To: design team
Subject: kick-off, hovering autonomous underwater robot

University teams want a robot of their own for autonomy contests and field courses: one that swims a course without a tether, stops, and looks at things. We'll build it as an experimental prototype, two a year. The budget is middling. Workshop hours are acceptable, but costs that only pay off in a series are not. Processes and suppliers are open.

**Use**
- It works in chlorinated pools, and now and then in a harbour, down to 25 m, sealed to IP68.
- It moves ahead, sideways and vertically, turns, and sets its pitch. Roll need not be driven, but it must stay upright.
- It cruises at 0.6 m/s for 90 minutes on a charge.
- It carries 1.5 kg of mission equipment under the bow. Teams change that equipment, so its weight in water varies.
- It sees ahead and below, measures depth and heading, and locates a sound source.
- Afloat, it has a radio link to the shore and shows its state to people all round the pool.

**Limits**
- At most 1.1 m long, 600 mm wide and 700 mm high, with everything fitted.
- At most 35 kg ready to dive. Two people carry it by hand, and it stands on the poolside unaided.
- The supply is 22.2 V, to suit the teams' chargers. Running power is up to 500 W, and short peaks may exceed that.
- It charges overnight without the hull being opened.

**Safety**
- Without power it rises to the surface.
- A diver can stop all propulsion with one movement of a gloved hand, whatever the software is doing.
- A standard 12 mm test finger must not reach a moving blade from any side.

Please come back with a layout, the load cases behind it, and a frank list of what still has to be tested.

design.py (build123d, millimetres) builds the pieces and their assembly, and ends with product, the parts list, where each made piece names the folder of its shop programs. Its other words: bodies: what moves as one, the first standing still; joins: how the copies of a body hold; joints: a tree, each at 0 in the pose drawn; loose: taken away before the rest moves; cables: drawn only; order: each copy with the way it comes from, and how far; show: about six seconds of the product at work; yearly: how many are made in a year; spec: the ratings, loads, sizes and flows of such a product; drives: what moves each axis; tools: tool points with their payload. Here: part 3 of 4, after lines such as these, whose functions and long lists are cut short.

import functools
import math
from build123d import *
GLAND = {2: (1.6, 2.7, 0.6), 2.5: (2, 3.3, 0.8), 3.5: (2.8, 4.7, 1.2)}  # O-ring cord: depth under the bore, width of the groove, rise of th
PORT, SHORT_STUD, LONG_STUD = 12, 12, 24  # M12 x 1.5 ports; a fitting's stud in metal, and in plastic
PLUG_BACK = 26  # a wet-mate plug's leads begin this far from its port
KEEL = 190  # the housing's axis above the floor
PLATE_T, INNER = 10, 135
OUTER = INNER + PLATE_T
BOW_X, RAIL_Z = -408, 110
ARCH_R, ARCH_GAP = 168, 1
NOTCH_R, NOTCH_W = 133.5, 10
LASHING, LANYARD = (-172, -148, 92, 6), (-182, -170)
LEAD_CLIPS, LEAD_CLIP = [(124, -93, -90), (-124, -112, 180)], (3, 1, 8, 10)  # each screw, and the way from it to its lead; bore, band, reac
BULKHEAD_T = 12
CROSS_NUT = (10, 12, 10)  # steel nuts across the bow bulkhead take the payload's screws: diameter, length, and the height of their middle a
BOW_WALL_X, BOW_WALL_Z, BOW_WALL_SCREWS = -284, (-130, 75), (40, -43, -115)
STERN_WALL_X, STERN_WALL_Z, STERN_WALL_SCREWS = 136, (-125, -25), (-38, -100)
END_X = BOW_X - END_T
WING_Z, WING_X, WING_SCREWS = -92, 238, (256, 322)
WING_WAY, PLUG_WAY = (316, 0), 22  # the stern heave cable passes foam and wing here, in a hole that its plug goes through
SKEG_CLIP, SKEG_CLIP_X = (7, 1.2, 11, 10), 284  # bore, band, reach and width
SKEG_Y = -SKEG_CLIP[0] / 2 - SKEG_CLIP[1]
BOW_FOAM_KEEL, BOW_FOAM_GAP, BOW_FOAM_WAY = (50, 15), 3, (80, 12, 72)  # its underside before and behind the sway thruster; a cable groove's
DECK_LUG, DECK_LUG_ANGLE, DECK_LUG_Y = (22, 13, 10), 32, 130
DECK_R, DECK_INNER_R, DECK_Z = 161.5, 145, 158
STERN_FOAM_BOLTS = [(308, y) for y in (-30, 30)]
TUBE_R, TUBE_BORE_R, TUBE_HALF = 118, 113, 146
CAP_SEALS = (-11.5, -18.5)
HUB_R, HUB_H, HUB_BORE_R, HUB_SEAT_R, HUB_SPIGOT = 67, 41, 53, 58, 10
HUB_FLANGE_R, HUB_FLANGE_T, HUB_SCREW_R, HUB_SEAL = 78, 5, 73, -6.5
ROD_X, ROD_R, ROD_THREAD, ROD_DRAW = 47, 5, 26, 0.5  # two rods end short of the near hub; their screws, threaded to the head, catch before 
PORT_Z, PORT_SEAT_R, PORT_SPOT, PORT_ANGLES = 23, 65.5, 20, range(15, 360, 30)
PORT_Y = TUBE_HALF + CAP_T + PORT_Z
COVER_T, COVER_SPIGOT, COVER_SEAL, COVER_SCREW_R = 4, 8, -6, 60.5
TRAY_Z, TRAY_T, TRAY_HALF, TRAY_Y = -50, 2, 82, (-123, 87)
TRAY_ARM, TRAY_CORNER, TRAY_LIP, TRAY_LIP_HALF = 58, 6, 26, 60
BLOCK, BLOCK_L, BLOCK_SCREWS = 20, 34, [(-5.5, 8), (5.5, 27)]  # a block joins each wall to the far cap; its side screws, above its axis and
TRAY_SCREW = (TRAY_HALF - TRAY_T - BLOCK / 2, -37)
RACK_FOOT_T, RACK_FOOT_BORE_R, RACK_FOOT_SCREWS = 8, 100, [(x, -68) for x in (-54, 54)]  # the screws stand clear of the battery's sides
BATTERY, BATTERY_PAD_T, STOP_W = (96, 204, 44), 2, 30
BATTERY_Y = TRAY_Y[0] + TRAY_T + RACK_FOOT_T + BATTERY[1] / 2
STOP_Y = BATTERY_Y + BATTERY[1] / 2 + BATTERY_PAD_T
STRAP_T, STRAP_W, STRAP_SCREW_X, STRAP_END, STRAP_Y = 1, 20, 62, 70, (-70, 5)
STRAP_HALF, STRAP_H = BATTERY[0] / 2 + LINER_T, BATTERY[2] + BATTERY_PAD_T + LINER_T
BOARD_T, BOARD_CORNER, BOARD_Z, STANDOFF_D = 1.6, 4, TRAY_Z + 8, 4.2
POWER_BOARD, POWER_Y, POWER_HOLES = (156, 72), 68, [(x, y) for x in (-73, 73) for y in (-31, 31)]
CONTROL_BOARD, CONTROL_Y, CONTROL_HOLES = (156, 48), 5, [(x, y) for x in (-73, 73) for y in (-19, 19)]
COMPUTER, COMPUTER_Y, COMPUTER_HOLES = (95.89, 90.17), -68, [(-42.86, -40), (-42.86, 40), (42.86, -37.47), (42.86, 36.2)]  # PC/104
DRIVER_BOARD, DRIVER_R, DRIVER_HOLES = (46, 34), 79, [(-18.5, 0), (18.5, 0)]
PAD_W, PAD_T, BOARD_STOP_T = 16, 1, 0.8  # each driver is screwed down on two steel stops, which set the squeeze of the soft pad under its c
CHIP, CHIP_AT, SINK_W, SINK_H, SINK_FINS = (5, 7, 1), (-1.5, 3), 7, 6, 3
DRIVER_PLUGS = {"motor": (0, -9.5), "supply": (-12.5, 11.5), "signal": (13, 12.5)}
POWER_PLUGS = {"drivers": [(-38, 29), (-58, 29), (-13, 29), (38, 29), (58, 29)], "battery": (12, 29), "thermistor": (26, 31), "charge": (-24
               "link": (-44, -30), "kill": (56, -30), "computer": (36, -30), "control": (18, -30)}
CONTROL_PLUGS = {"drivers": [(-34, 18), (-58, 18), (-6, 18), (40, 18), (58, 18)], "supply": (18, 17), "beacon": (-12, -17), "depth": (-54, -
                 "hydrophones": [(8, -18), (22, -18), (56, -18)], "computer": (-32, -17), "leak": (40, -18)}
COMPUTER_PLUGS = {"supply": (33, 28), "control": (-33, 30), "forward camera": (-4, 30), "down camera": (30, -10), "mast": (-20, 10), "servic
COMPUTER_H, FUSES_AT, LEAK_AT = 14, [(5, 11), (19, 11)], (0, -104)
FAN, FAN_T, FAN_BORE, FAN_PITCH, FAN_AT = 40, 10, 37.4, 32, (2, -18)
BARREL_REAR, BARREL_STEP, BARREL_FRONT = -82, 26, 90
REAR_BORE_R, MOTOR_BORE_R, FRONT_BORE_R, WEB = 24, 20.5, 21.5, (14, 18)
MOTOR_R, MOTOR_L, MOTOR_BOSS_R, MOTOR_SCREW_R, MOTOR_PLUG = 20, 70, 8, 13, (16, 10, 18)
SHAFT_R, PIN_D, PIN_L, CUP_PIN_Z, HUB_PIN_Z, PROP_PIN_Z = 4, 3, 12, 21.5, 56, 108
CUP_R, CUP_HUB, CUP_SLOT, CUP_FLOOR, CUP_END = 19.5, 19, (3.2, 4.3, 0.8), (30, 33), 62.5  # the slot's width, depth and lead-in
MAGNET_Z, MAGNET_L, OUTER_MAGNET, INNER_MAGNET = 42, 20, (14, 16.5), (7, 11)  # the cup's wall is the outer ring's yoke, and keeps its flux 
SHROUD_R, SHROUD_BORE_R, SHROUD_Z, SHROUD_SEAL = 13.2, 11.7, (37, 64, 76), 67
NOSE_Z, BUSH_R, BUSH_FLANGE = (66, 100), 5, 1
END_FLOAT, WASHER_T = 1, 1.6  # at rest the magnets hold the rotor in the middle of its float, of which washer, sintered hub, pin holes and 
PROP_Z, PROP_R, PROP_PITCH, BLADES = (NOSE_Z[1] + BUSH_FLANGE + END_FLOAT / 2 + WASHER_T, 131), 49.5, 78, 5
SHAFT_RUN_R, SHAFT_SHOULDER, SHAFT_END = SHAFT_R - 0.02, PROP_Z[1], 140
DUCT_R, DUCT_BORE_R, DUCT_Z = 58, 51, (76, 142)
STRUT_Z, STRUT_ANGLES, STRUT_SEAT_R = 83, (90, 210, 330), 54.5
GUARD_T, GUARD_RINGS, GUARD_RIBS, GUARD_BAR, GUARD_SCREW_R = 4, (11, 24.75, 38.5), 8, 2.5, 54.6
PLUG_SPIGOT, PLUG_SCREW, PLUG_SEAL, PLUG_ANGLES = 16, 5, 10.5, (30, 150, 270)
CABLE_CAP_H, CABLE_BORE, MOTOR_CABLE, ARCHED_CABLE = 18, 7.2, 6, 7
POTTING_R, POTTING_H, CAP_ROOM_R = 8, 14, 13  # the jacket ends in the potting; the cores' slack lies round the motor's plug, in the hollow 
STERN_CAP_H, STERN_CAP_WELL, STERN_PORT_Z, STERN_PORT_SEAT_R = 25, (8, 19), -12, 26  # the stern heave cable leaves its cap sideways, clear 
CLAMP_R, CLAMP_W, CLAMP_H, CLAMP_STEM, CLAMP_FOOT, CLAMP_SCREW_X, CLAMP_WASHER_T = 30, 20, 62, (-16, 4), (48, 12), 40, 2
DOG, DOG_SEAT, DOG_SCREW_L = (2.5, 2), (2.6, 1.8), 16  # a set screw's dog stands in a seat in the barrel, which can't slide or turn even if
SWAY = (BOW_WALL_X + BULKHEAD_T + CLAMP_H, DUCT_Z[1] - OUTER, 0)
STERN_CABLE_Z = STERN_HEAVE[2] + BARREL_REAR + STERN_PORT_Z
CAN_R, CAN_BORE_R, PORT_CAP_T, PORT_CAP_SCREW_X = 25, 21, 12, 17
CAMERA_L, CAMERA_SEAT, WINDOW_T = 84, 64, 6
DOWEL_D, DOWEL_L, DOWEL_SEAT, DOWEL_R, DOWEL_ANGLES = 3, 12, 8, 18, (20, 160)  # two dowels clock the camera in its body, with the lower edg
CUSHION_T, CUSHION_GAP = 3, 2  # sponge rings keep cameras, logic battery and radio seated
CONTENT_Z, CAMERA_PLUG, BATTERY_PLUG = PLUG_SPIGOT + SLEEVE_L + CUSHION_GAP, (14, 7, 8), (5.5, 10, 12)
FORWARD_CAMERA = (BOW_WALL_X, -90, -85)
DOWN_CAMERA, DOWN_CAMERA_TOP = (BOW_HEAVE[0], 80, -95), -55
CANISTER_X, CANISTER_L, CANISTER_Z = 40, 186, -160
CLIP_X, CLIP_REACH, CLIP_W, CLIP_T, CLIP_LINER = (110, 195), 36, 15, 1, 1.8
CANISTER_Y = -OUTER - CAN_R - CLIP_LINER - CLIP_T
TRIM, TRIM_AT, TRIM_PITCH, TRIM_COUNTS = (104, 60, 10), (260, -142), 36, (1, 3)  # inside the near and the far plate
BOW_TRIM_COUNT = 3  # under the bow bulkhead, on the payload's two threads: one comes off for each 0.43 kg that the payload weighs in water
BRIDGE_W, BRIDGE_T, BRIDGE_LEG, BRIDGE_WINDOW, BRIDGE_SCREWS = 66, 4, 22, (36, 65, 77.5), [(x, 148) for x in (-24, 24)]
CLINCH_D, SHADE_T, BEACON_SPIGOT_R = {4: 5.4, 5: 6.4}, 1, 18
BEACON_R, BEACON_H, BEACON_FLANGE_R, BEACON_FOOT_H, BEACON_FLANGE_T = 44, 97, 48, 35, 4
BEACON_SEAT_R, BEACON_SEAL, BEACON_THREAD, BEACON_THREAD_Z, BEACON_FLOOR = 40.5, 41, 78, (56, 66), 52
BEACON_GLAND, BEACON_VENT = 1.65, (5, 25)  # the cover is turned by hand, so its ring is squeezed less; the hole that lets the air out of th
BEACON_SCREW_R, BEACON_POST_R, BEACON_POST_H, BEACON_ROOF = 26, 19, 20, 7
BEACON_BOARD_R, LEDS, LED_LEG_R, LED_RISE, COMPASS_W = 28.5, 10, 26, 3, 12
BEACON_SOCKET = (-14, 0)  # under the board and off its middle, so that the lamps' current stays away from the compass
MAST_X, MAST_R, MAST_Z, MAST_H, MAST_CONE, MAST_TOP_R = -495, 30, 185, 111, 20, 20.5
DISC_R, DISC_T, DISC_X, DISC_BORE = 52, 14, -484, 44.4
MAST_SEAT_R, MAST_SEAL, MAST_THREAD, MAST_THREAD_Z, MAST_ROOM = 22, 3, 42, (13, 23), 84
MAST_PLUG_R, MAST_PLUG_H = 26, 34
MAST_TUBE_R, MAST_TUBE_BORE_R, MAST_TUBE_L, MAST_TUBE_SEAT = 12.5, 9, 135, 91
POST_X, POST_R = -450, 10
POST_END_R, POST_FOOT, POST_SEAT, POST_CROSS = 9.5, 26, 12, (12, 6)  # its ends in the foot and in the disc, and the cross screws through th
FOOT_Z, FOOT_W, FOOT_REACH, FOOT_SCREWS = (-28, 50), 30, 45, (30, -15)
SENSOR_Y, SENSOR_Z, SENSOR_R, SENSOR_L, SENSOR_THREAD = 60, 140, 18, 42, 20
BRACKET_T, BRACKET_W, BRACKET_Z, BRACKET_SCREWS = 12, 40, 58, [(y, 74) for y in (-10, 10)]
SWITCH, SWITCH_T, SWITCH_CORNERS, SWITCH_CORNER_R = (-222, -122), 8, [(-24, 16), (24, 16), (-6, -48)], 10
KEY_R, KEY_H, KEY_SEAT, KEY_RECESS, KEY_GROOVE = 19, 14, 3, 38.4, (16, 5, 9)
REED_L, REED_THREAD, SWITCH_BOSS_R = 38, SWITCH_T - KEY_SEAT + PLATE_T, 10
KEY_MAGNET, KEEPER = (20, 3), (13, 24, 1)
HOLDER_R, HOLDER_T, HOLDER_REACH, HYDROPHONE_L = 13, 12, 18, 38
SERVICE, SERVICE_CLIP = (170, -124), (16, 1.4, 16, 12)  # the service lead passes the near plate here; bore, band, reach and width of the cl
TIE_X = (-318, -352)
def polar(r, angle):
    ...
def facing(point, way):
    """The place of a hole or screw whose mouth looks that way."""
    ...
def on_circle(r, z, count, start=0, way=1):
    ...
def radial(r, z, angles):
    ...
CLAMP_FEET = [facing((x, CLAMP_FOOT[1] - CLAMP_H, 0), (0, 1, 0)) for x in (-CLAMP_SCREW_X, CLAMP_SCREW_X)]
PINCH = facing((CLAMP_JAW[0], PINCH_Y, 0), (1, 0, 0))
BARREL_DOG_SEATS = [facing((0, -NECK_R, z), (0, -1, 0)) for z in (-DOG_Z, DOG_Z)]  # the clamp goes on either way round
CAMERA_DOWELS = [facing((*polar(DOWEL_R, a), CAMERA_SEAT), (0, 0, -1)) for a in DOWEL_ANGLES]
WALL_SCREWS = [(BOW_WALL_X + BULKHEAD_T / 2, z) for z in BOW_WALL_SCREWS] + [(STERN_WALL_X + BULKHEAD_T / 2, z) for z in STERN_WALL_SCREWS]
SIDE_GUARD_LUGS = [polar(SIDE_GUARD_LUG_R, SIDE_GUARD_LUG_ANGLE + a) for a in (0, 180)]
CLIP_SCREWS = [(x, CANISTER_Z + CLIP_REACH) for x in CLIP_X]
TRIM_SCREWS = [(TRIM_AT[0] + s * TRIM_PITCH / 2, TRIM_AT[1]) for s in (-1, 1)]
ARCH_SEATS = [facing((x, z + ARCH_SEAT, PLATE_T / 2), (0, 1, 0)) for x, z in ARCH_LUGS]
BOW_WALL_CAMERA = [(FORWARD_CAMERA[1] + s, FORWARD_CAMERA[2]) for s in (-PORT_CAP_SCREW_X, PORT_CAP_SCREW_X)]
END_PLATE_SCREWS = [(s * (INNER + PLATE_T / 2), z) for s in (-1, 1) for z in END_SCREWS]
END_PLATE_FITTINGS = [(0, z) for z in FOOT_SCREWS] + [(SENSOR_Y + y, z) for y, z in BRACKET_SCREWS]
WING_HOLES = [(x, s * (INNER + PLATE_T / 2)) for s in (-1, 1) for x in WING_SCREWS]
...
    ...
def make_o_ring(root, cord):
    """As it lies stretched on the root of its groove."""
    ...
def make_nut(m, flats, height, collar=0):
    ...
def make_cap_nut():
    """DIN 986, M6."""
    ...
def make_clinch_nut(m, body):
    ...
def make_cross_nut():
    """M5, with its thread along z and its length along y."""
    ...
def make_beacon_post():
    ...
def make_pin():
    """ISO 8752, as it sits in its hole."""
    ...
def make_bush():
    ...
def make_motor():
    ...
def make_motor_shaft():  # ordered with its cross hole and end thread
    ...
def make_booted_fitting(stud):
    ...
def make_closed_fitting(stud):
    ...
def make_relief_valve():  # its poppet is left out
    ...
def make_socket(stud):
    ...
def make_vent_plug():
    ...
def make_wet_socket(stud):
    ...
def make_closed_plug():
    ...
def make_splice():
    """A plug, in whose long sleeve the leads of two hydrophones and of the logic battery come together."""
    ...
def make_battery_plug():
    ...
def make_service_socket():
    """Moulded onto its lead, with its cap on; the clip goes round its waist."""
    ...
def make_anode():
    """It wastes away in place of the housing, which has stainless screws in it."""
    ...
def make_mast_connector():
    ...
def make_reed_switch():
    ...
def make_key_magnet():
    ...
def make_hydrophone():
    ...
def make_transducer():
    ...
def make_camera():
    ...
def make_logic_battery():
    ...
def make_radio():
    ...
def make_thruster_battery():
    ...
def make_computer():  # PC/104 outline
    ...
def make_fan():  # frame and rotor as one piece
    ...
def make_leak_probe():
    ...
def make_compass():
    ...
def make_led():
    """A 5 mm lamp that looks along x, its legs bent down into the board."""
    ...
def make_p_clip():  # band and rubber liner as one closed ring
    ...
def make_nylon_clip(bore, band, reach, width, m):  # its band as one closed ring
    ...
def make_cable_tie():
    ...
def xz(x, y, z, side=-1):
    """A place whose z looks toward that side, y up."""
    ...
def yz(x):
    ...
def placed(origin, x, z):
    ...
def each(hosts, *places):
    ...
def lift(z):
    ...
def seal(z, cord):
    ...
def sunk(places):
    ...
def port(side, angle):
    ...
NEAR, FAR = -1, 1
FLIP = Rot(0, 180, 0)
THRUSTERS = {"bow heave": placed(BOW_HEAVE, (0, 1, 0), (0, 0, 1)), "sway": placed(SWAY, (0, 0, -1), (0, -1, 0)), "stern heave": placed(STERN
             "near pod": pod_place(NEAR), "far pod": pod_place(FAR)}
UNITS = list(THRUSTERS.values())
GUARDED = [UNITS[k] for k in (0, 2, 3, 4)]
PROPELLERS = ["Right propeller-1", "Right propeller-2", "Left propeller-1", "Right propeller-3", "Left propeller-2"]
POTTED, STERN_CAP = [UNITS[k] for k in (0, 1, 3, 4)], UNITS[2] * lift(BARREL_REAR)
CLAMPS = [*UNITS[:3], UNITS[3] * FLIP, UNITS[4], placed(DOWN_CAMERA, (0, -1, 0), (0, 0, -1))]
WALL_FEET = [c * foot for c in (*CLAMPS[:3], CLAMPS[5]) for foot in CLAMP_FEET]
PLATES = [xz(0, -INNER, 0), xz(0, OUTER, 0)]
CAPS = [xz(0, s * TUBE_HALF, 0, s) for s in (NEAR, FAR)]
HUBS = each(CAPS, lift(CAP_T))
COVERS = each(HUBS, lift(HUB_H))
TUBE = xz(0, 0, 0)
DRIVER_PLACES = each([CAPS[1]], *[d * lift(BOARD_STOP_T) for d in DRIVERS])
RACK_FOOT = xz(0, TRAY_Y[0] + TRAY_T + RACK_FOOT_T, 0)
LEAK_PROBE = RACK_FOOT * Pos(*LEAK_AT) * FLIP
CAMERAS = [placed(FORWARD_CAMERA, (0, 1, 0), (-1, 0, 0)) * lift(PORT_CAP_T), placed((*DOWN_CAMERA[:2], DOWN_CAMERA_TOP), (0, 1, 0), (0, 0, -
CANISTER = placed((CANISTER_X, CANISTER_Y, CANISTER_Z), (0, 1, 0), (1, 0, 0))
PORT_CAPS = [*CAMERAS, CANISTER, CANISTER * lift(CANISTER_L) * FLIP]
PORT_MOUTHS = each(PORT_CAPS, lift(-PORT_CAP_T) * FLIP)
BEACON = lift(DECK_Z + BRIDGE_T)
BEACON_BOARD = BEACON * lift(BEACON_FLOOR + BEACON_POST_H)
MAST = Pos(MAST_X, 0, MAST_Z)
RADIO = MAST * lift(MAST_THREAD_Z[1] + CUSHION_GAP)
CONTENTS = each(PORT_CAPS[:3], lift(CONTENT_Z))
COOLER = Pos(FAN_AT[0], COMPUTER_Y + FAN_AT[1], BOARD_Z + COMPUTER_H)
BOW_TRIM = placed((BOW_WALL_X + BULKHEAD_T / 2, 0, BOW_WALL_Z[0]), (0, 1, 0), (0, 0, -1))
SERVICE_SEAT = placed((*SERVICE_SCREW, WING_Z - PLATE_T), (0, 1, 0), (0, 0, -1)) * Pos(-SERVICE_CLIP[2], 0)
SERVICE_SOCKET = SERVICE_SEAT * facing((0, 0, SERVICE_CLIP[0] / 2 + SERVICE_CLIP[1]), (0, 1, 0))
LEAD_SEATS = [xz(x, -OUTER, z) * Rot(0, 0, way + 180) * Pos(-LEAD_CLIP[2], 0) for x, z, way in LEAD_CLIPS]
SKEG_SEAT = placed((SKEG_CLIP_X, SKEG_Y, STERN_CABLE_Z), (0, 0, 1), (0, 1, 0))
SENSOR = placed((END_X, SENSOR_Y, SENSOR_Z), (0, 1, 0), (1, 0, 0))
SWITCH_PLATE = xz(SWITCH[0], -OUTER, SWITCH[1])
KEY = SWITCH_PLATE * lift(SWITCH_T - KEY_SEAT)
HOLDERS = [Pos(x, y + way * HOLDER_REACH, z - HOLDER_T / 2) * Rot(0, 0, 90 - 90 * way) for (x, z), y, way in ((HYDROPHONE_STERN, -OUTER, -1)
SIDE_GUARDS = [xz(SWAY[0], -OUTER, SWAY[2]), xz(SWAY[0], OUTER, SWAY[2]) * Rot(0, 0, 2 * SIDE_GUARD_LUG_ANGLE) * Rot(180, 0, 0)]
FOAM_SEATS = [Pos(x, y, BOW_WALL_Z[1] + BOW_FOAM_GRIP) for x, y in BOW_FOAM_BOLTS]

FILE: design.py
NEAR_PORTS = {"stern heave": 15, "down camera": 45, "vent": 75, "beacon": 105, "link": 135, "charge": 165, "service": 225, "splice": 255, "anode": 285, "kill": 315}
FAR_PORTS = {"forward camera": 45, "relief": 105, "depth": 135, "mast": 165, "sway": 195, "bow heave": 225, "near pod": 285, "far pod": 315, "hydrophone": 345}
NEAR_CABLES = [a for use, a in NEAR_PORTS.items() if use not in ("vent", "splice", "charge", "link", "anode")]
FAR_CABLES = [a for use, a in FAR_PORTS.items() if use != "relief"]
BLANKED = [port(s, a) for s, used in ((NEAR, NEAR_PORTS), (FAR, FAR_PORTS)) for a in PORT_ANGLES if a not in used.values()]
HULL = lift(KEEL)

AT = {name: each([HULL], *places) for name, places in {
    "Side plate": PLATES,
    "Arch": PLATES,
    "End plate": [yz(END_X)],
    "Bow bulkhead": [yz(BOW_WALL_X)],
    "Cross nut": [BOW_TRIM * Pos(s * TRIM_PITCH / 2, 0, -CROSS_NUT[2]) for s in (-1, 1)],
    "Stern bulkhead": [yz(STERN_WALL_X)],
    "Wing": [lift(WING_Z - PLATE_T)],
    "Skeg": [xz(0, SKEG_Y, 0)],
    "Skeg screw": each([lift(WING_Z - PLATE_T)], *sunk(WING_SKEG_HOLES)),
    "Skeg clip": [SKEG_SEAT],
    "Frame screw": [facing((x, s * OUTER, z), (0, s, 0)) for s in (NEAR, FAR) for x, z in WALL_SCREWS] + [Pos(x, y, WING_Z) for x, y in WING_HOLES],
    "End screw": [facing((END_X, y, z), (-1, 0, 0)) for y, z in END_PLATE_SCREWS],
    "Fitting screw": [facing((BOW_X, y, z), (1, 0, 0)) for y, z in END_PLATE_FITTINGS],
    "Arch screw": each(PLATES, *ARCH_SEATS),
    "Bow foam": [Location()],
    "Centre foam": [Location()],
    "Deck lug": [xz(0, y, 0) * Rot(0, 0, DECK_LUG_ANGLE - 90) * Pos(0, DECK_R) for y in (DECK_LUG[2] - DECK_LUG_Y, DECK_LUG_Y)],
    "Stern foam": [Location()],
    "Foam washer": FOAM_SEATS,
    "Bow foam bolt": each(FOAM_SEATS, lift(1)),
    "Foam insert": [Pos(x, y, WING_Z) for x, y in STERN_FOAM_BOLTS],
    "Stern foam bolt": [Pos(x, y, WING_Z - PLATE_T) * FLIP for x, y in STERN_FOAM_BOLTS],
    "Housing tube": [TUBE],
    "End cap": CAPS,
    "Cap seal": each(CAPS, *[seal(z, 3.5) for z in CAP_SEALS]),
    "Tie rod": [xz(s * ROD_X, ROD_DRAW / 2, 0) for s in (-1, 1)],
    "Rod screw": each(HUBS, *HUB_LIP_HOLES),
    "Hub": HUBS,
    "Hub seal": each(HUBS, seal(HUB_SEAL, 2.5)),
    "Hub screw": each(HUBS, *HUB_HOLES),
    "Hub cover": COVERS,
    "Cover seal": each(COVERS, seal(COVER_SEAL, 2.5)),
    "Cover screw": each(COVERS, *COVER_HOLES),
    "Connector": [*[port(NEAR, a) for a in NEAR_CABLES], *[port(FAR, a) for a in FAR_CABLES], BEACON * lift(BEACON_FOOT_H) * FLIP],
    "Sensor connector": [SENSOR * lift(SENSOR_L)],
    "Blanked connector": BLANKED,
    "Penetrator": [*PORT_MOUTHS[:2], STERN_CAP * STERN_PORT],
    "Battery socket": [PORT_MOUTHS[2]],
    "Battery plug": [PORT_MOUTHS[2]],
    "Relief valve": [PORT_MOUTHS[3], port(FAR, FAR_PORTS["relief"])],
    "Splice socket": [port(NEAR, NEAR_PORTS["splice"])],
    "Splice": [port(NEAR, NEAR_PORTS["splice"])],
    "Vent body": [port(NEAR, NEAR_PORTS["vent"])],
    "Vent plug": [port(NEAR, NEAR_PORTS["vent"])],
    "Charge socket": [port(NEAR, NEAR_PORTS["charge"])],
    "Charge cap": [port(NEAR, NEAR_PORTS["charge"])],
    "Link socket": [port(NEAR, NEAR_PORTS["link"])],
    "Link plug": [port(NEAR, NEAR_PORTS["link"])],
    "Anode holder": [port(NEAR, NEAR_PORTS["anode"])],
    "Anode": [port(NEAR, NEAR_PORTS["anode"])],
    "Service socket": [SERVICE_SOCKET],
    "Socket clip": [SERVICE_SEAT],
    "Socket screw": [SERVICE_SEAT * Pos(SERVICE_CLIP[2], 0, 2 * SERVICE_CLIP[1])],
    "Rack tray": [lift(TRAY_Z)],
    "Rack block": [xz(s * TRAY_SCREW[0], TUBE_HALF, TRAY_SCREW[1]) for s in (-1, 1)],
    "Block screw": each([lift(TRAY_Z)], *TRAY_WALL_HOLES),
    "Tray screw": [xz(s * TRAY_SCREW[0], TUBE_HALF - BLOCK_L, TRAY_SCREW[1]) for s in (-1, 1)],
    "Rack foot": [RACK_FOOT],
    "Rack screw": [xz(x, TRAY_Y[0], z) for x, z in RACK_FOOT_SCREWS],
    "Strap screw": [Pos(x, y, TRAY_Z - TRAY_T - STRAP_T) * FLIP for x, y in STRAP_SCREWS],
    "Strap nut": [Pos(x, y, TRAY_Z) for x, y in STRAP_SCREWS],
    "Battery strap": [Pos(0, y, TRAY_Z - TRAY_T) for y in STRAP_Y],
    "Strap liner": [Pos(0, y, TRAY_Z - TRAY_T - STRAP_H) for y in STRAP_Y],
    "Stop liner": [xz(0, STOP_Y, TRAY_Z - TRAY_LIP + STRAP_W / 2)],
    "Battery pad": [Pos(0, BATTERY_Y, TRAY_Z - TRAY_T - BATTERY_PAD_T)],
    "Thruster battery": [Pos(0, BATTERY_Y, TRAY_Z - TRAY_T - BATTERY_PAD_T)],
    "Standoff": [Pos(x, y, TRAY_Z - TRAY_T) for x, y in TRAY_POSTS],
    "Power board": [Pos(0, POWER_Y, BOARD_Z)],
    "Controller board": [Pos(0, CONTROL_Y, BOARD_Z)],
    "Computer": [Pos(0, COMPUTER_Y, BOARD_Z)],
    "Fan": [COOLER],
    "Fan screw": [COOLER * Pos(x, y, FAN_T) for x, y in FAN_HOLES],
    "Thermal pad": each(DRIVER_PLACES, Pos(CHIP_AT[0], 0, -BOARD_STOP_T)),
    "Board stop": each(DRIVER_PLACES, *[Pos(x, y, -BOARD_STOP_T) for x, y in DRIVER_HOLES]),
    "Driver board": DRIVER_PLACES,
    "Driver chip": each(DRIVER_PLACES, Pos(*CHIP_AT, BOARD_T)),
    "Heat sink": each(DRIVER_PLACES, Pos(*CHIP_AT, BOARD_T + CHIP[2])),
    "Leak probe": [LEAK_PROBE],
    "Board screw": [*[Pos(x, y, BOARD_Z + BOARD_T) for x, y in TRAY_POSTS], *each(DRIVER_PLACES, *[Pos(x, y, BOARD_T) for x, y in DRIVER_HOLES]),
                    *each([BEACON_BOARD], *on_circle(BEACON_POST_R, BOARD_T, 3)), LEAK_PROBE * lift(BOARD_T)],
    "Barrel": UNITS,
    "Motor": each(UNITS, lift(WEB[0])),
    "Motor shaft": each(UNITS, lift(WEB[0])),
    "Motor screw": each(UNITS, *MOTOR_HOLES),
    "Drive pin": each(UNITS, *[facing((-PIN_L / 2, 0, z), (1, 0, 0)) for z in (CUP_PIN_Z, HUB_PIN_Z, PROP_PIN_Z)]),
    "Drive cup": UNITS,
    "Cup screw": each(UNITS, lift(CUP_FLOOR[1])),
    "Outer magnet": each(UNITS, lift(MAGNET_Z)),
    "Inner magnet": each(UNITS, lift(MAGNET_Z)),
    "Shroud": UNITS,
    "Shroud seal": each(UNITS, seal(SHROUD_SEAL, 2)),
    "Nose": UNITS,
    "Bush": each(UNITS, lift(NOSE_Z[0]) * FLIP, lift(NOSE_Z[1])),
    "Rotor hub": UNITS,
    "Propeller shaft": UNITS,
    "Thrust washer": each(UNITS, lift(PROP_Z[0] - WASHER_T)),
    "Right propeller": [u for u, p in zip(UNITS, PROPELLERS) if p.startswith("Right")],
    "Left propeller": [u for u, p in zip(UNITS, PROPELLERS) if p.startswith("Left")],
    "Propeller washer": each(UNITS, lift(SHAFT_SHOULDER)),
    "Propeller nut": each(UNITS, lift(SHAFT_SHOULDER + WASHER_T)),
    "Duct": UNITS,
    "Strut screw": each(UNITS, *radial(STRUT_SEAT_R, STRUT_Z, STRUT_ANGLES)),
    "Guard": each(GUARDED, lift(DUCT_Z[1])),
    "Guard screw": each(GUARDED, *on_circle(GUARD_SCREW_R, DUCT_Z[1] + GUARD_T, 3, 30)),
    "Side guard": SIDE_GUARDS,
    "Side guard screw": [facing((SWAY[0] + x, s * (OUTER + GUARD_T), SWAY[2] + z), (0, s, 0)) for s in (NEAR, FAR) for x, z in SIDE_GUARD_LUGS],
    "Cable cap": each(POTTED, lift(BARREL_REAR)),
    "Potting": each(POTTED, lift(BARREL_REAR - POTTING_H)),
    "Stern cable cap": [STERN_CAP],
    "Cable cap seal": each(UNITS, seal(BARREL_REAR + PLUG_SEAL, 2)),
    "Plug screw": each(UNITS, *sunk(BARREL_CAP_HOLES)) + each(PORT_CAPS, *sunk(CAN_HOLES)),
    "Clamp": CLAMPS,
    "Pinch washer": each(CLAMPS, PINCH),
    "Pinch screw": each(CLAMPS, PINCH * lift(1)),
    "Dog screw": each(CLAMPS, BARREL_DOG_SEATS[1] * lift(DOG_SCREW_L - DOG_SEAT[1])),
    "Clamp washer": WALL_FEET,
    "Clamp screw": each(WALL_FEET, lift(CLAMP_WASHER_T)),
    "Pod screw": each(CLAMPS[3:5], *CLAMP_FEET),
    "Pod washer": [Pos(x, y, WING_Z - PLATE_T) * FLIP for x, y in POD_SCREWS],
    "Pod nut": [Pos(x, y, WING_Z - PLATE_T - 1) * FLIP for x, y in POD_SCREWS],
    "Camera body": CAMERAS,
    "Camera window": each(CAMERAS, lift(CAMERA_L - WINDOW_T)),
    "Camera": CONTENTS[:2],
    "Camera dowel": each(CAMERAS, *[p * lift(-DOWEL_SEAT) for p in CAMERA_DOWELS]),
    "Cushion": each([*CONTENTS, RADIO], lift(-CUSHION_T)),
    "Spacer sleeve": each(PORT_CAPS[:3], lift(PLUG_SPIGOT)),
    "Camera screw": [facing((BOW_WALL_X + BULKHEAD_T, y, z), (1, 0, 0)) for y, z in BOW_WALL_CAMERA],
    "Port cap": PORT_CAPS,
    "Port cap seal": each(PORT_CAPS, seal(PLUG_SEAL, 2)),
    "Canister": [CANISTER],
    "Logic battery": CONTENTS[2:],
    "P-clip": [placed((x, -OUTER, CANISTER_Z), (0, 0, 1), (0, -1, 0)) for x in CLIP_X],
    "Clip screw": [xz(x, -OUTER - 2 * CLIP_T, z) for x, z in CLIP_SCREWS],
    "Trim weight": [xz(TRIM_AT[0], s * (INNER - k * TRIM[2]), TRIM_AT[1], -s) for s, count in zip((NEAR, FAR), TRIM_COUNTS) for k in range(count)]
                   + [BOW_TRIM * lift(k * TRIM[2]) for k in range(BOW_TRIM_COUNT)],
    "Bow trim screw": [BOW_TRIM * Pos(s * TRIM_PITCH / 2, 0, BOW_TRIM_COUNT * TRIM[2]) for s in (-1, 1)],
    "Short trim screw": [xz(x, TRIM_COUNTS[0] * TRIM[2] - INNER, z, FAR) for x, z in TRIM_SCREWS],
    "Long trim screw": [xz(x, INNER - TRIM_COUNTS[1] * TRIM[2], z, NEAR) for x, z in TRIM_SCREWS],
    "Bridge": [lift(DECK_Z)],
    "Clinch nut": each([lift(DECK_Z)], *BRIDGE_NUTS),
    "Bridge screw": [xz(x, s * OUTER, z, s) for s in (NEAR, FAR) for x, z in BRIDGE_SCREWS],
    "Beacon foot": [BEACON],
    "Beacon body": [BEACON],
    "Beacon screw": on_circle(BEACON_SCREW_R, DECK_Z, 4, 45, way=-1),
    "Beacon seal": [BEACON * seal(BEACON_SEAL, 2)],
    "Beacon cover": [BEACON],
    "Beacon shade": [BEACON * lift(BEACON_H - BEACON_ROOF - SHADE_T)],
    "Beacon post": each([BEACON], *BEACON_POSTS),
    "Beacon board": [BEACON_BOARD],
    "Beacon LED": [BEACON_BOARD * Rot(0, 0, a) * Pos(LED_LEG_R, 0, BOARD_T) for a in LED_ANGLES],
    "Compass": [BEACON_BOARD * lift(BOARD_T)],
    "Mast foot": [xz(END_X, FOOT_W / 2, 0)],
    "Mast post": [Pos(POST_X, 0, FOOT_Z[1] - POST_FOOT)],
    "Post screw": [xz(END_X, FOOT_W / 2, 0) * FOOT_CROSS],
    "Mast disc": [Pos(DISC_X, 0, MAST_Z)],
    "Disc screw": [Pos(DISC_X, 0, MAST_Z) * DISC_CROSS],
    "Mast plug": [MAST],
    "Mast seal": [MAST * seal(MAST_SEAL, 2)],
    "Mast body": [MAST],
    "Mast tube": [MAST * lift(MAST_TUBE_SEAT)],
    "Radio": [RADIO],
    "Mast connector": [MAST * lift(-DISC_T - MAST_PLUG_H) * FLIP],
    "Sensor bracket": [Pos(0, SENSOR_Y, 0) * yz(END_X - BRACKET_T)],
    "Sensor body": [SENSOR],
    "Pressure transducer": [SENSOR * lift(-BRACKET_T)],
    "Switch plate": [SWITCH_PLATE],
    "Switch screw": each([SWITCH_PLATE], *[Pos(x, y, SWITCH_T) for x, y in SWITCH_CORNERS]),
    "Keeper": [KEY * lift(-KEEPER[2])],
    "Reed switch": [KEY],
    "Kill key": [KEY],
    "Key magnet": [KEY],
    "Hydrophone holder": HOLDERS,
    "Holder screw": each(HOLDERS, HOLDER_THREAD * lift(PLATE_T)),
    "Hydrophone": each(HOLDERS, lift(HOLDER_T)),
    "Lead clip": LEAD_SEATS,
    "Lead clip screw": each(LEAD_SEATS, Pos(LEAD_CLIP[2], 0, 2 * LEAD_CLIP[1])) + [SKEG_SEAT * Pos(SKEG_CLIP[2], 0, 2 * SKEG_CLIP[1])],
    "Cable tie": [xz(x, s * (INNER + PLATE_T / 2), RAIL_Z, -s) * Rot(-90, 0, 0) for x, s in zip(TIE_X, (NEAR, FAR))],
}.items()}

# Threads in metal that turn or shake (cup, motor, board and far rod screws) are set in threadlocker; the wet ones in metal go in with a paste against corrosion.
SCREWS = {"Frame screw": ("ISO7380", 5, 25), "End screw": ("ISO7380", 5, 30), "Fitting screw": ("ISO7380", 5, 25), "Arch screw": ("ISO4762", 5, 70), "Bow foam bolt": ("ISO4762", 5, 30),
          "Stern foam bolt": ("ISO7380", 5, 25), "Rod screw": ("ISO7380", 5, 30), "Hub screw": ("ISO4762", 4, 10), "Cover screw": ("ISO7380", 4, 12), "Tray screw": ("ISO4762", 4, 40),
          "Rack screw": ("ISO7380", 4, 10), "Strap screw": ("ISO7380", 4, 6), "Board screw": ("ISO4762", 3, 8), "Motor screw": ("ISO4762", 3, 10), "Cup screw": ("ISO7380", 4, 8),
          "Strut screw": ("ISO4762", 3, 40), "Side guard screw": ("ISO7380", 4, 14), "Plug screw": ("ISO10642", 3, 10), "Pinch screw": ("ISO4762", 4, 35), "Clamp screw": ("ISO7380", 5, 25),
          "Pod screw": ("ISO7380", 5, 30), "Camera screw": ("ISO4762", 4, 20), "Clip screw": ("ISO7380", 5, 12), "Short trim screw": ("ISO4762", 5, 20), "Long trim screw": ("ISO4762", 5, 40),
          "Bridge screw": ("ISO7380", 5, 16), "Beacon screw": ("ISO4762", 4, 45), "Post screw": ("ISO7380", 5, 30), "Disc screw": ("ISO7380", 5, 35),
          "Switch screw": ("ISO7380", 4, 16), "Holder screw": ("ISO7380", 4, 20), "Block screw": ("ISO7380", 4, 12), "Fan screw": ("ISO4762", 3, 16), "Socket screw": ("ISO7380", 5, 12),
          "Bow trim screw": ("ISO4762", 5, 45), "Lead clip screw": ("ISO7380", 4, 12), "Skeg screw": ("ISO10642", 5, 25)}
# O-rings: bore and cord as bought, and the radius that each seals in; all are stretched about 2%, so that they stay in their grooves.
SEALS = {"Cap seal": (215, 3.5, TUBE_BORE_R), "Hub seal": (110, 2.5, HUB_SEAT_R), "Cover seal": (100, 2.5, HUB_BORE_R), "Shroud seal": (39, 2, FRONT_BORE_R),
         "Cable cap seal": (44, 2, REAR_BORE_R), "Port cap seal": (38, 2, CAN_BORE_R), "Beacon seal": (76, 2, BEACON_SEAT_R), "Mast seal": (40, 2, MAST_SEAT_R)}


def copies(name, shape):
    return [place * shape for place in AT[name]]


def screws(name):
    return copies(name, make_screw(*SCREWS[name]))


def seals(name, depth=None):
    _, cord, bore_r = SEALS[name]
    return copies(name, make_o_ring(2 * (bore_r - (depth or GLAND[cord][0])), cord))


# Cables
# A cable parts at its connector outside the hub, and at an inline plug behind the hub's cover; each is drawn in one length
BLACK, BLUE, PALE, RED, COIL = "black rubber", "#2f86c8 plastic", "#ddd8c4 plastic", "red plastic", "#b4c2ea plastic"
HUB_BEND_R, BUNDLE, CORE_D = 28, 1.4, 1.6
COIL_TURNS, COIL_LANES, COIL_D = 16, 8, 3.8
COIL_OUTER = [(-285, -128), (-200, -163), (-120, -158), (-106, -70), (-118, 30), (-150, 125), (-250, 142), (-318, 95), (-280, 5), (-286, -60)]
COIL_INNER = [(-240, -112), (-200, -128), (-156, -122), (-150, -60), (-160, 20), (-182, 84), (-240, 102), (-278, 72), (-232, -8), (-252, -66)]


def lead(d, finish, *corners):
    """A cable that runs straight from corner to corner; a fourth number is the radius there, else it is 3.2 diameters, or what the runs leave room for."""
    p = [Vector(*tuple(c)[:3]) for c in corners]
    ways = [(b - a).normalized() for a, b in zip(p, p[1:])]
    half = [0, *(math.tan(math.radians(u.get_angle(v)) / 2) for u, v in zip(ways, ways[1:])), 0]
    wish = [h * (c[3] if len(tuple(c)) > 3 else 3.2 * d) for h, c in zip(half, corners)]
    least = [h * 3.2 * d for h in half]
    for k, (a, b) in enumerate(zip(p, p[1:])):
        spare, asked = (b - a).length - least[k] - least[k + 1], wish[k] + wish[k + 1] - least[k] - least[k + 1]
        if asked > spare:
            share = max(spare, 0) / asked if asked > 0 else 0
            wish[k], wish[k + 1] = [least[i] + (wish[i] - least[i]) * share for i in (k, k + 1)]
    through = [(p[0], ways[0])]
    for corner, u, v, t, h in zip(p[1:], ways, ways[1:], wish[1:], half[1:]):
        crown = corner + (v - u).normalized() * (t * (math.hypot(1, h) - 1) / h)
        through += [(corner - u * t, u), *[(crown, (u + v).normalized())] * (h > 0.4), (corner + v * t, v)]
    through.append((p[-1], ways[-1]))
    through = [a for a, b in zip(through, through[1:]) if (a[0] - b[0]).length > 1.5] + through[-1:]
    return {"d": d, "finish": finish, "through": [["hull", [round(v, 2) for v in at + Vector(0, 0, KEEL)], [round(v, 4) for v in way]] for at, way in through]}


def on_port(side, use, r=HUB_BEND_R, across=0, along=0):
    """A point on the line of a hub's port."""
    angle = (NEAR_PORTS if side == NEAR else FAR_PORTS)[use]
    (x, z), (dx, dz) = polar(r, angle), polar(across, angle + 90)
    return x + dx, side * PORT_Y + along, z + dz


def in_notch(angle, y, r=NOTCH_R):
    x, z = polar(r, angle)
    return x, y, z


def by_notch(side, use, y):
    """From inside the hub, out through its port and in through the notch beside it."""
    angle = (NEAR_PORTS if side == NEAR else FAR_PORTS)[use]
    return on_port(side, use), in_notch(angle, side * PORT_Y), in_notch(angle, side * y)


def looped(side, use):
    """From inside the hub, out through its port, and in a loop over the cap's rim to the arch's notch."""
    return on_port(side, use), on_port(side, use, 124), in_notch(60, side * (PORT_Y - 4))


def to_motor(name, z):
    return [tuple((THRUSTERS[name] * lift(v)).position) for v in (z, WEB[0] - MOTOR_L - MOTOR_PLUG[2])]


def from_driver(k, plug, y):
    x, face, z = (DRIVER_PLACES[k] * Pos(*DRIVER_PLUGS[plug], BOARD_T)).position
    return (x, face, z), (x, y, z)


def from_plug(at, board_y, z, dx=0):
    face = BOARD_Z + (COMPUTER_H - 4 if board_y == COMPUTER_Y else BOARD_T)
    return (at[0] + dx, at[1] + board_y, face), (at[0] + dx, at[1] + board_y, z)


def to_hydrophone(k):
    x, y, z = (HOLDERS[k] * lift(HOLDER_T + HYDROPHONE_L)).position
    return (x, y, z + 15), (x, y, z)


def to_splice(across, along):
    """Inside the hub, to the back of the splice's socket."""
    return [on_port(NEAR, "splice", r, across * BUNDLE, along * BUNDLE) for r in (HUB_BEND_R + 2 * along, PORT_SEAT_R)]


def from_splice(across, along):
    return [on_port(NEAR, "splice", r, across * BUNDLE, along * BUNDLE) for r in (PORT_SEAT_R + PLUG_BACK, 168 - 2 * across)]


def on_canister(out, side):
    """A point of one of the logic battery's two leads, that far outside the canister's port."""
    return PORT_MOUTHS[2].position.X - out, CANISTER_Y, CANISTER_Z + side * BUNDLE


def stern_cores():
    """Three phases and the Hall sensors' lead, from the penetrator up to the motor's plug; their slack, which lies round that plug, is left out"""
    start, plug = STERN_PORT_SEAT_R - LONG_STUD, WEB[0] - MOTOR_L - MOTOR_PLUG[2] - BARREL_REAR
    return [lead(CORE_D, PALE, *[(STERN_CAP * Pos((k - 1.5) * (CORE_D + 0.1), y, z)).position for y, z in ((start, STERN_PORT_Z), (-4, STERN_PORT_Z), (-4, plug))]) for k in range(4)]


def to_content(k, plug):
    return tuple((CONTENTS[k] * lift(-plug[2])).position)


def in_clip(k, along):
    """A point on the line of a lead clip's bore."""
    return tuple((LEAD_SEATS[k] * Pos(0, along, LEAD_CLIP[0] / 2 + LEAD_CLIP[1])).position)


def lanyard(d=2):
    """A cord, noosed in the key's groove and knotted behind the near plate, with slack for the key to come off."""
    (root, z0, z1), (x, z) = KEY_GROOVE, LANYARD
    r, middle = root + d / 2, (z0 + z1) / 2
    noose = [HULL * KEY * Rot(0, 0, a) * Pos(r, 0, middle) for a in range(45, -271, -45)]
    _, y, top = (KEY * Pos(0, r, middle)).position
    tail = lead(d, PALE, (SWITCH[0], y, top), (x + 24, y, top, 24), (x + 24, y - 4, z + 12, 20), (x, y - 4, z), (x, -INNER + d, z))
    return {**tail, "through": [["key", [round(v, 2) for v in p.position], way_of(p, (0, -1, 0))] for p in noose] + tail["through"][1:]}


def coil():
    """The mast's spare line, in two layers on the bow deck."""
    corners = []
    for turn in range(COIL_TURNS):
        layer, lane = divmod(turn, COIL_LANES)
        for k, (a, b) in enumerate(zip(COIL_OUTER, COIL_INNER)):
            f = (lane + k / len(COIL_OUTER)) / COIL_LANES
            f = (1 - f if layer else f) + 0.1 * layer * math.sin(2 * turn + 3 * k)
            x, y = (u + (v - u) * f for u, v in zip(a, b))
            ground = max(RAIL_Z + 1, math.sqrt(max((ARCH_R + 5) ** 2 - x ** 2, 0)))
            corners.append((x, y, ground + COIL_D * (0.7 + 1.3 * layer), 70))
    return corners

def cables():
    power, control, computer, wide = POWER_PLUGS, CONTROL_PLUGS, COMPUTER_PLUGS, 200
    battery_end, battery_z = BATTERY_Y + BATTERY[1] / 2, TRAY_Z - TRAY_T - BATTERY_PAD_T - BATTERY[2] / 2
    (_, fy, fz), way = FORWARD_CAMERA, BOW_FOAM_WAY[0]
    socket = [tuple((SERVICE_SOCKET * lift(z)).position) for z in (-90, -14)]
    beacon = [(BEACON * Pos(*p)).position for p in ((0, 0, BEACON_FOOT_H + SHORT_STUD), (0, 0, BEACON_FLOOR + 2), (*BEACON_SOCKET, BEACON_FLOOR + 7), (*BEACON_SOCKET, BEACON_FLOOR + BEACON_POST_H))]
    fan_z, probe_y = BOARD_Z + COMPUTER_H + FAN_T / 2, LEAK_PROBE.position.Y + BOARD_T
    signal_z, supply_z = [[from_driver(k, plug, 0)[0][2] for k in range(5)] for plug in ("signal", "supply")]
    return [
        # thrusters: three phases and the Hall sensors
        lead(MOTOR_CABLE, PALE, *from_driver(0, "motor", 107), (-24, 107, -8), *by_notch(FAR, "bow heave", 95), (-200, 80, -150, 60), (-312, 72, -153, 40), *to_motor("bow heave", -123)),
        lead(MOTOR_CABLE, PALE, *from_driver(1, "motor", 119), (-32, 119, -17), *by_notch(FAR, "sway", 100), *to_motor("sway", -125)),
        lead(ARCHED_CABLE, BLACK, *from_driver(2, "motor", 60), (27, -110, 12, wide), on_port(NEAR, "stern heave"), (*on_port(NEAR, "stern heave", 128), 68), (160, -172, 135, wide), (195, -105, 245, wide),
             (290, -22, 238, wide), (*WING_WAY, 130, wide), (*WING_WAY, STERN_CABLE_Z, 26), (STERN_CAP * STERN_PORT * lift(-LONG_STUD)).position),
        *stern_cores(),
        lead(MOTOR_CABLE, PALE, *from_driver(3, "motor", 107), (10, 107, -8), *by_notch(FAR, "near pod", 95), (110, 80, -152, 60), (240, 58, -145, 60), (320, 18, -114, 60), (392, -8, -114, wide), (432, -48, -62, wide),
             *to_motor("near pod", -140)),
        lead(MOTOR_CABLE, PALE, *from_driver(4, "motor", 119), (30, 119, -19), *by_notch(FAR, "far pod", 100), (122, 100, -142), (250, 90, -140, 60), (388, 30, -116, wide), (410, 42, -62, wide), *to_motor("far pod", -122)),
        # beacon, cameras, depth sensor, kill switch, and the sockets for service, charging and the link plug
        lead(6.5, BLACK, *from_plug(control["beacon"], CONTROL_Y, 34), on_port(NEAR, "beacon"), on_port(NEAR, "beacon", 101), in_notch(90, -PORT_Y - 3), in_notch(90, 0), beacon[0]),
        *[lead(2, finish, *[p + Vector(0, y) for p in beacon]) for finish, y in ((RED, -1.2), (PALE, 1.2))],  # its supply pair, twisted, and its signal cores
        lead(6, BLUE, *from_plug(computer["down camera"], COMPUTER_Y, 26), *looped(NEAR, "down camera"), in_notch(60, 0), (*in_notch(82, 35), 60), (*in_notch(104, 60, 130), 60),
             (*in_notch(126, way, 127), 60), (*in_notch(152, way, 127), 60), (-235, way, 45, 60), (-290, way, 18, 60), (*DOWN_CAMERA[:2], 8), to_content(1, CAMERA_PLUG)),
        lead(6, BLUE, *from_plug(computer["forward camera"], COMPUTER_Y, 16), (10, 90, 22, 60), *looped(FAR, "forward camera"), in_notch(60, 95), *[(*in_notch(a, y, 126), 100) for a, y in ((30, 72), (0, 58), (-30, 46), (-60, 36), (-90, 28))],
             (-120, 10, -135, 60), (-205, -35, -120, 60), (-232, fy, fz), to_content(0, CAMERA_PLUG)),
        lead(6.5, BLACK, *from_plug(control["depth"], CONTROL_Y, -28), (-60, -12, 26), (-22, 90, 24, 60), on_port(FAR, "depth"), (*on_port(FAR, "depth", 165), wide), (-165, 192, 142, wide), (-240, 140, SENSOR_Z, wide),
             (-325, SENSOR_Y, SENSOR_Z, 70), tuple((SENSOR * lift(2)).position)),
        lead(6, BLACK, *from_plug(power["kill"], POWER_Y, -6), (48, -110, -8, 60), *by_notch(NEAR, "kill", 105), (55, -95, -140, 40), (-150, -85, -140, 60), (SWITCH[0], -72, SWITCH[1]), tuple((KEY * lift(-REED_L)).position)),
        lead(6, BLUE, *from_plug(computer["service"], COMPUTER_Y, -4), on_port(NEAR, "service"), on_port(NEAR, "service", 112), (-50, -222, -135, wide), (55, -245, -178, wide), (SERVICE[0], -238, SERVICE[1], wide),
             (SERVICE[0], socket[0][1] - 8, SERVICE[1], 30), (*socket[0], 60), socket[1]),
        lead(5, RED, *from_plug(power["charge"], POWER_Y, 4), (-27, -110, 7, 60), on_port(NEAR, "charge"), on_port(NEAR, "charge", PORT_SEAT_R)),
        lead(4, RED, *from_plug(power["link"], POWER_Y, -14), (-35, 6, -10), (-35, -40, 18), (-20, -110, 20, 60), on_port(NEAR, "link"), on_port(NEAR, "link", PORT_SEAT_R)),
        # mast
        lead(COIL_D, COIL, tuple(RADIO.position), (MAST_X, 0, 30), (-468, -45, 55, wide), (-432, -88, 104, wide), (-345, -INNER - PLATE_T / 2, RAIL_Z + 4, 60),
             (-303, -INNER - PLATE_T / 2, RAIL_Z + 4, 30), *coil()[1:], (-222, -128, 125, 24), (-152, 30, 127, 60), (-150, 120, 125, 60), (-184, 178, 112, 30), (*on_port(FAR, "mast", 165), 40),
             on_port(FAR, "mast"), (-17, 90, 12, 60),
             *from_plug(computer["mast"], COMPUTER_Y, 18)[::-1]),
        # hydrophones and logic battery: their harness unplugs from the near hub at the splice, and from the canister
        *[lead(2.4, BLACK, *from_plug(control["hydrophones"][k], CONTROL_Y, z), (x, -60, -8, 40), (x, -110, -8, 40), *to_splice(s, 1)) for k, x, z, s in ((0, -2, -16, -1), (1, 3, -12, 1))],
        lead(2.4, BLACK, *from_splice(1, 1), (-5, -152, -142, 60), (60, -151, -126, 60), in_clip(0, 16), in_clip(0, -14),
             (150, -195, -128, 60), (200, -216, -190, 40), (245, -204, -150, 60), (266, -172, -116), *to_hydrophone(0)),
        lead(2.4, BLACK, *from_plug(control["hydrophones"][2], CONTROL_Y, -14), (28, 95, 4, 40), on_port(FAR, "hydrophone"), on_port(FAR, "hydrophone", 112), (135, 184, -104, 40), (235, 190, -114, 60), *to_hydrophone(1)),
        lead(2.4, BLACK, *from_splice(-1, 1), (-82, -150, -172, 30), in_clip(1, -16), in_clip(1, 14), (-140, -147, -82, 30), (-170, -147, -72, 40),
             (-225, -147, -80, 60), (-262, -147, -92, 60), (-306, -147, -102), *to_hydrophone(2)),
        *[lead(2.4, BLACK, *from_plug(power["logic"], POWER_Y, -18, 2 * s), (-12 + 2 * s, -60, -8, 40), (-10 + 2 * s, -110, -8, 40), *to_splice(s, -1)) for s in (-1, 1)],
        *[lead(2.4, BLACK, *from_splice(s, -1), on_canister(PLUG_BACK + 16, s), on_canister(PLUG_BACK, s)) for s in (-1, 1)],
        *[lead(2.4, BLACK, on_canister(0, s), on_canister(BATTERY_PLUG[2] - CONTENT_Z - PORT_CAP_T, s)) for s in (-1, 1)],
        lanyard(),
        # inside the housing
        *[lead(4.4, finish, *from_plug(power["battery"], POWER_Y, -22, dx), (36 + 2 * dx, 130, -30), (36 + 2 * dx, 126, battery_z), (36 + 2 * dx, battery_end, battery_z)) for dx, finish in ((-3.6, BLACK), (3.6, RED))],
        lead(2, PALE, *from_plug(power["thermistor"], POWER_Y, -32), (21, 114, -32), (21, 114, battery_z), (21, battery_end, battery_z)),
        *[lead(4.5, RED, *from_plug(at, POWER_Y, supply_z[k] - 4), *from_driver(k, "supply", 126)[::-1]) for k, at in enumerate(power["drivers"])],
        *[lead(3, PALE, *from_plug(at, CONTROL_Y, max(signal_z[k], -8)), *from_driver(k, "signal", 105)[::-1]) for k, at in enumerate(control["drivers"])],
        lead(4, RED, *from_plug(power["computer"], POWER_Y, -16), *from_plug(computer["supply"], COMPUTER_Y, -16)[::-1]),
        lead(2.6, RED, *from_plug(power["control"], POWER_Y, -26), *from_plug(control["supply"], CONTROL_Y, -26)[::-1]),
        lead(3, PALE, *from_plug(control["computer"], CONTROL_Y, -20), *from_plug(computer["control"], COMPUTER_Y, -20)[::-1]),
        lead(1.6, RED, *from_plug(computer["fan"], COMPUTER_Y, fan_z), (FAN_AT[0] + FAN / 2, COMPUTER_Y + computer["fan"][1], fan_z)),
        lead(2, BLACK, *from_plug(control["leak"], CONTROL_Y, -20), (90, -70, -20), (90, -98, -56), (57, -105, -94.5), (40, probe_y, LEAK_AT[1] + 1), (26, probe_y, LEAK_AT[1]), (15, probe_y, LEAK_AT[1])),
    ]


if __name__ == "__main__":
    assembly = Compound(children=[
        *copies("Side plate", make_side_plate()),  # Side plate
        *copies("Arch", make_arch()),  # Arch
        *copies("End plate", make_end_plate()),  # End plate
        *copies("Bow bulkhead", make_bow_bulkhead()),  # Bow bulkhead
        *copies("Cross nut", make_cross_nut()),  # Cross nut
        *copies("Stern bulkhead", make_stern_bulkhead()),  # Stern bulkhead
        *copies("Wing", make_wing()),  # Wing
        *copies("Skeg", make_skeg()),  # Skeg
        *screws("Skeg screw"),  # Skeg screw
        *copies("Skeg clip", make_nylon_clip(*SKEG_CLIP, 4)),  # Skeg clip
        *screws("Frame screw"),  # Frame screw
        *screws("End screw"),  # End screw
        *screws("Fitting screw"),  # Fitting screw
        *screws("Arch screw"),  # Arch screw
        *copies("Bow foam", make_bow_foam()),  # Bow foam
        *copies("Centre foam", make_centre_foam()),  # Centre foam
        *copies("Deck lug", make_deck_lug()),  # Deck lug
        *copies("Stern foam", make_stern_foam()),  # Stern foam
        *copies("Foam washer", make_ring(5.3, 15, 1)),  # Foam washer
        *screws("Bow foam bolt"),  # Bow foam bolt
        *copies("Foam insert", make_foam_insert()),  # Foam insert
        *screws("Stern foam bolt"),  # Stern foam bolt
        *copies("Housing tube", make_housing_tube()),  # Housing tube
        *copies("End cap", make_end_cap()),  # End cap
        *seals("Cap seal"),  # Cap seal
        *copies("Tie rod", make_tie_rod()),  # Tie rod
        *screws("Rod screw"),  # Rod screw
        *copies("Hub", make_hub()),  # Hub
        *seals("Hub seal"),  # Hub seal
        *screws("Hub screw"),  # Hub screw
        *copies("Hub cover", make_hub_cover()),  # Hub cover
        *seals("Cover seal"),  # Cover seal
        *screws("Cover screw"),  # Cover screw
        *copies("Connector", make_booted_fitting(SHORT_STUD)),  # Connector
        *copies("Sensor connector", make_booted_fitting(SHORT_STUD)),  # Sensor connector
        *copies("Blanked connector", make_closed_fitting(SHORT_STUD)),  # Blanked connector
        *copies("Penetrator", make_booted_fitting(LONG_STUD)),  # Penetrator
        *copies("Battery socket", make_wet_socket(LONG_STUD)),  # Battery socket
        *copies("Battery plug", make_battery_plug()),  # Battery plug
        *copies("Relief valve", make_relief_valve()),  # Relief valve
        *copies("Splice socket", make_wet_socket(SHORT_STUD)),  # Splice socket
        *copies("Splice", make_splice()),  # Splice
        *copies("Vent body", make_socket(SHORT_STUD)),  # Vent body
        *copies("Vent plug", make_vent_plug()),  # Vent plug
        *copies("Charge socket", make_wet_socket(SHORT_STUD)),  # Charge socket
        *copies("Charge cap", make_closed_plug()),  # Charge cap
        *copies("Link socket", make_wet_socket(SHORT_STUD)),  # Link socket
        *copies("Link plug", make_closed_plug()),  # Link plug
        *copies("Anode holder", make_socket(SHORT_STUD)),  # Anode holder
        *copies("Anode", make_anode()),  # Anode
        *copies("Service socket", make_service_socket()),  # Service socket
        *copies("Socket clip", make_nylon_clip(*SERVICE_CLIP, 5)),  # Socket clip
        *screws("Socket screw"),  # Socket screw
        *copies("Rack tray", make_rack_tray()),  # Rack tray
        *copies("Rack block", make_rack_block()),  # Rack block
        *screws("Block screw"),  # Block screw
        *screws("Tray screw"),  # Tray screw
        *copies("Rack foot", make_rack_foot()),  # Rack foot
        *screws("Rack screw"),  # Rack screw
        *screws("Strap screw"),  # Strap screw
        *copies("Strap nut", make_clinch_nut(4, 7.9)),  # Strap nut
        *copies("Battery strap", make_battery_strap()),  # Battery strap
        *copies("Strap liner", make_strap_liner()),  # Strap liner
        *copies("Stop liner", make_stop_liner()),  # Stop liner
        *copies("Battery pad", make_battery_pad()),  # Battery pad
        *copies("Thruster battery", make_thruster_battery()),  # Thruster battery
        *copies("Standoff", make_ring(3, STANDOFF_D, BOARD_Z - TRAY_Z + TRAY_T)),  # Standoff
        *copies("Power board", make_power_board()),  # Power board
        *copies("Controller board", make_controller_board()),  # Controller board
        *copies("Computer", make_computer()),  # Computer
        *copies("Fan", make_fan()),  # Fan
        *screws("Fan screw"),  # Fan screw
        *copies("Thermal pad", make_thermal_pad()),  # Thermal pad
        *copies("Board stop", make_ring(3.2, 6, BOARD_STOP_T)),  # Board stop
        *copies("Driver board", make_driver_board()),  # Driver board
        *copies("Driver chip", make_driver_chip()),  # Driver chip
        *copies("Heat sink", make_heat_sink()),  # Heat sink
        *copies("Leak probe", make_leak_probe()),  # Leak probe
        *screws("Board screw"),  # Board screw
        *copies("Barrel", make_barrel()),  # Barrel
        *copies("Motor", make_motor()),  # Motor
        *copies("Motor shaft", make_motor_shaft()),  # Motor shaft
        *screws("Motor screw"),  # Motor screw
        *copies("Drive pin", make_pin()),  # Drive pin
        *copies("Drive cup", make_drive_cup()),  # Drive cup
        *screws("Cup screw"),  # Cup screw
        *copies("Outer magnet", make_ring(2 * OUTER_MAGNET[0], 2 * OUTER_MAGNET[1], MAGNET_L)),  # Outer magnet
        *copies("Inner magnet", make_ring(2 * INNER_MAGNET[0], 2 * INNER_MAGNET[1], MAGNET_L)),  # Inner magnet
        *copies("Shroud", make_shroud()),  # Shroud
        *seals("Shroud seal"),  # Shroud seal
        *copies("Nose", make_nose()),  # Nose
        *copies("Bush", make_bush()),  # Bush
        *copies("Rotor hub", make_rotor_hub()),  # Rotor hub
        *copies("Propeller shaft", make_propeller_shaft()),  # Propeller shaft
        *copies("Thrust washer", make_ring(8.4, 16, WASHER_T)),  # Thrust washer
        *copies("Right propeller", make_right_propeller()),  # Right propeller
        *copies("Left propeller", make_left_propeller()),  # Left propeller
        *copies("Propeller washer", make_ring(6.4, 12, WASHER_T)),  # Propeller washer
        *copies("Propeller nut", make_cap_nut()),  # Propeller nut
        *copies("Duct", make_duct()),  # Duct
        *screws("Strut screw"),  # Strut screw
        *copies("Guard", make_guard()),  # Guard
        *copies("Guard screw", make_tapping_screw()),  # Guard screw
        *copies("Side guard", make_side_guard()),  # Side guard
        *screws("Side guard screw"),  # Side guard screw
        *copies("Cable cap", make_cable_cap()),  # Cable cap
        *copies("Potting", make_ring(MOTOR_CABLE, 2 * POTTING_R, POTTING_H)),  # Potting
        *copies("Stern cable cap", make_stern_cable_cap()),  # Stern cable cap
        *seals("Cable cap seal"),  # Cable cap seal
        *screws("Plug screw"),  # Plug screw
        *copies("Clamp", make_clamp()),  # Clamp
        *copies("Pinch washer", make_ring(4.3, 12, 1)),  # Pinch washer
        *screws("Pinch screw"),  # Pinch screw
        *copies("Dog screw", make_dog_screw()),  # Dog screw
        *copies("Clamp washer", make_ring(5.3, 15, CLAMP_WASHER_T)),  # Clamp washer
        *screws("Clamp screw"),  # Clamp screw
        *screws("Pod screw"),  # Pod screw
        *copies("Pod washer", make_ring(5.3, 15, 1)),  # Pod washer
        *copies("Pod nut", make_nut(5, 8, 4.7, collar=6.2)),  # Pod nut
        *copies("Camera body", make_camera_body()),  # Camera body
        *copies("Camera window", make_camera_window()),  # Camera window
        *copies("Camera", make_camera()),  # Camera
        *copies("Camera dowel", make_dowel()),  # Camera dowel
        *copies("Cushion", make_ring(30, 40, CUSHION_T)),  # Cushion
        *copies("Spacer sleeve", make_spacer_sleeve()),  # Spacer sleeve
        *screws("Camera screw"),  # Camera screw
        *copies("Port cap", make_port_cap()),  # Port cap
        *seals("Port cap seal"),  # Port cap seal
        *copies("Canister", make_canister()),  # Canister
        *copies("Logic battery", make_logic_battery()),  # Logic battery
        *copies("P-clip", make_p_clip()),  # P-clip
        *screws("Clip screw"),  # Clip screw
        *copies("Trim weight", make_trim_weight()),  # Trim weight
        *screws("Short trim screw"),  # Short trim screw
        *screws("Long trim screw"),  # Long trim screw
        *screws("Bow trim screw"),  # Bow trim screw
        *copies("Bridge", make_bridge()),  # Bridge
        *copies("Clinch nut", make_clinch_nut(5, 8.7)),  # Clinch nut
        *screws("Bridge screw"),  # Bridge screw
        *copies("Beacon foot", make_beacon_foot()),  # Beacon foot
        *copies("Beacon body", make_beacon_body()),  # Beacon body
        *screws("Beacon screw"),  # Beacon screw
        *seals("Beacon seal", BEACON_GLAND),  # Beacon seal
        *copies("Beacon cover", make_beacon_cover()),  # Beacon cover
        *copies("Beacon shade", make_beacon_shade()),  # Beacon shade
        *copies("Beacon post", make_beacon_post()),  # Beacon post
        *copies("Beacon board", make_beacon_board()),  # Beacon board
        *copies("Beacon LED", make_led()),  # Beacon LED
        *copies("Compass", make_compass()),  # Compass
        *copies("Mast foot", make_mast_foot()),  # Mast foot
        *copies("Mast post", make_mast_post()),  # Mast post
        *screws("Post screw"),  # Post screw
        *copies("Mast disc", make_mast_disc()),  # Mast disc
        *screws("Disc screw"),  # Disc screw
        *copies("Mast plug", make_mast_plug()),  # Mast plug
        *seals("Mast seal"),  # Mast seal
        *copies("Mast body", make_mast_body()),  # Mast body
        *copies("Mast tube", make_mast_tube()),  # Mast tube
        *copies("Radio", make_radio()),  # Radio
        *copies("Mast connector", make_mast_connector()),  # Mast connector
        *copies("Sensor bracket", make_sensor_bracket()),  # Sensor bracket
        *copies("Sensor body", make_sensor_body()),  # Sensor body
        *copies("Pressure transducer", make_transducer()),  # Pressure transducer
        *copies("Switch plate", make_switch_plate()),  # Switch plate
        *screws("Switch screw"),  # Switch screw
        *copies("Keeper", make_keeper()),  # Keeper
        *copies("Reed switch", make_reed_switch()),  # Reed switch
        *copies("Kill key", make_kill_key()),  # Kill key
        *copies("Key magnet", make_key_magnet()),  # Key magnet
        *copies("Hydrophone holder", make_hydrophone_holder()),  # Hydrophone holder
        *screws("Holder screw"),  # Holder screw
        *copies("Hydrophone", make_hydrophone()),  # Hydrophone
        *copies("Lead clip", make_nylon_clip(*LEAD_CLIP, 4)),  # Lead clip
        *screws("Lead clip screw"),  # Lead clip screw
        *copies("Cable tie", make_cable_tie()),  # Cable tie
    ])


# Order of assembly
def copy(name, *numbers):
    return [f"{name}-{k + 1}" for k in numbers or range(len(AT[name]))]


def share(k, count):
    return range(k * count, (k + 1) * count)


def way_of(place, axis=(0, 0, 1)):
    return [round(v, 5) for v in (place * Pos(*axis)).position - place.position]


def put(names, way, travel):
    return {"put": [names] if isinstance(names, str) else names, "from": list(way), "travel": travel}
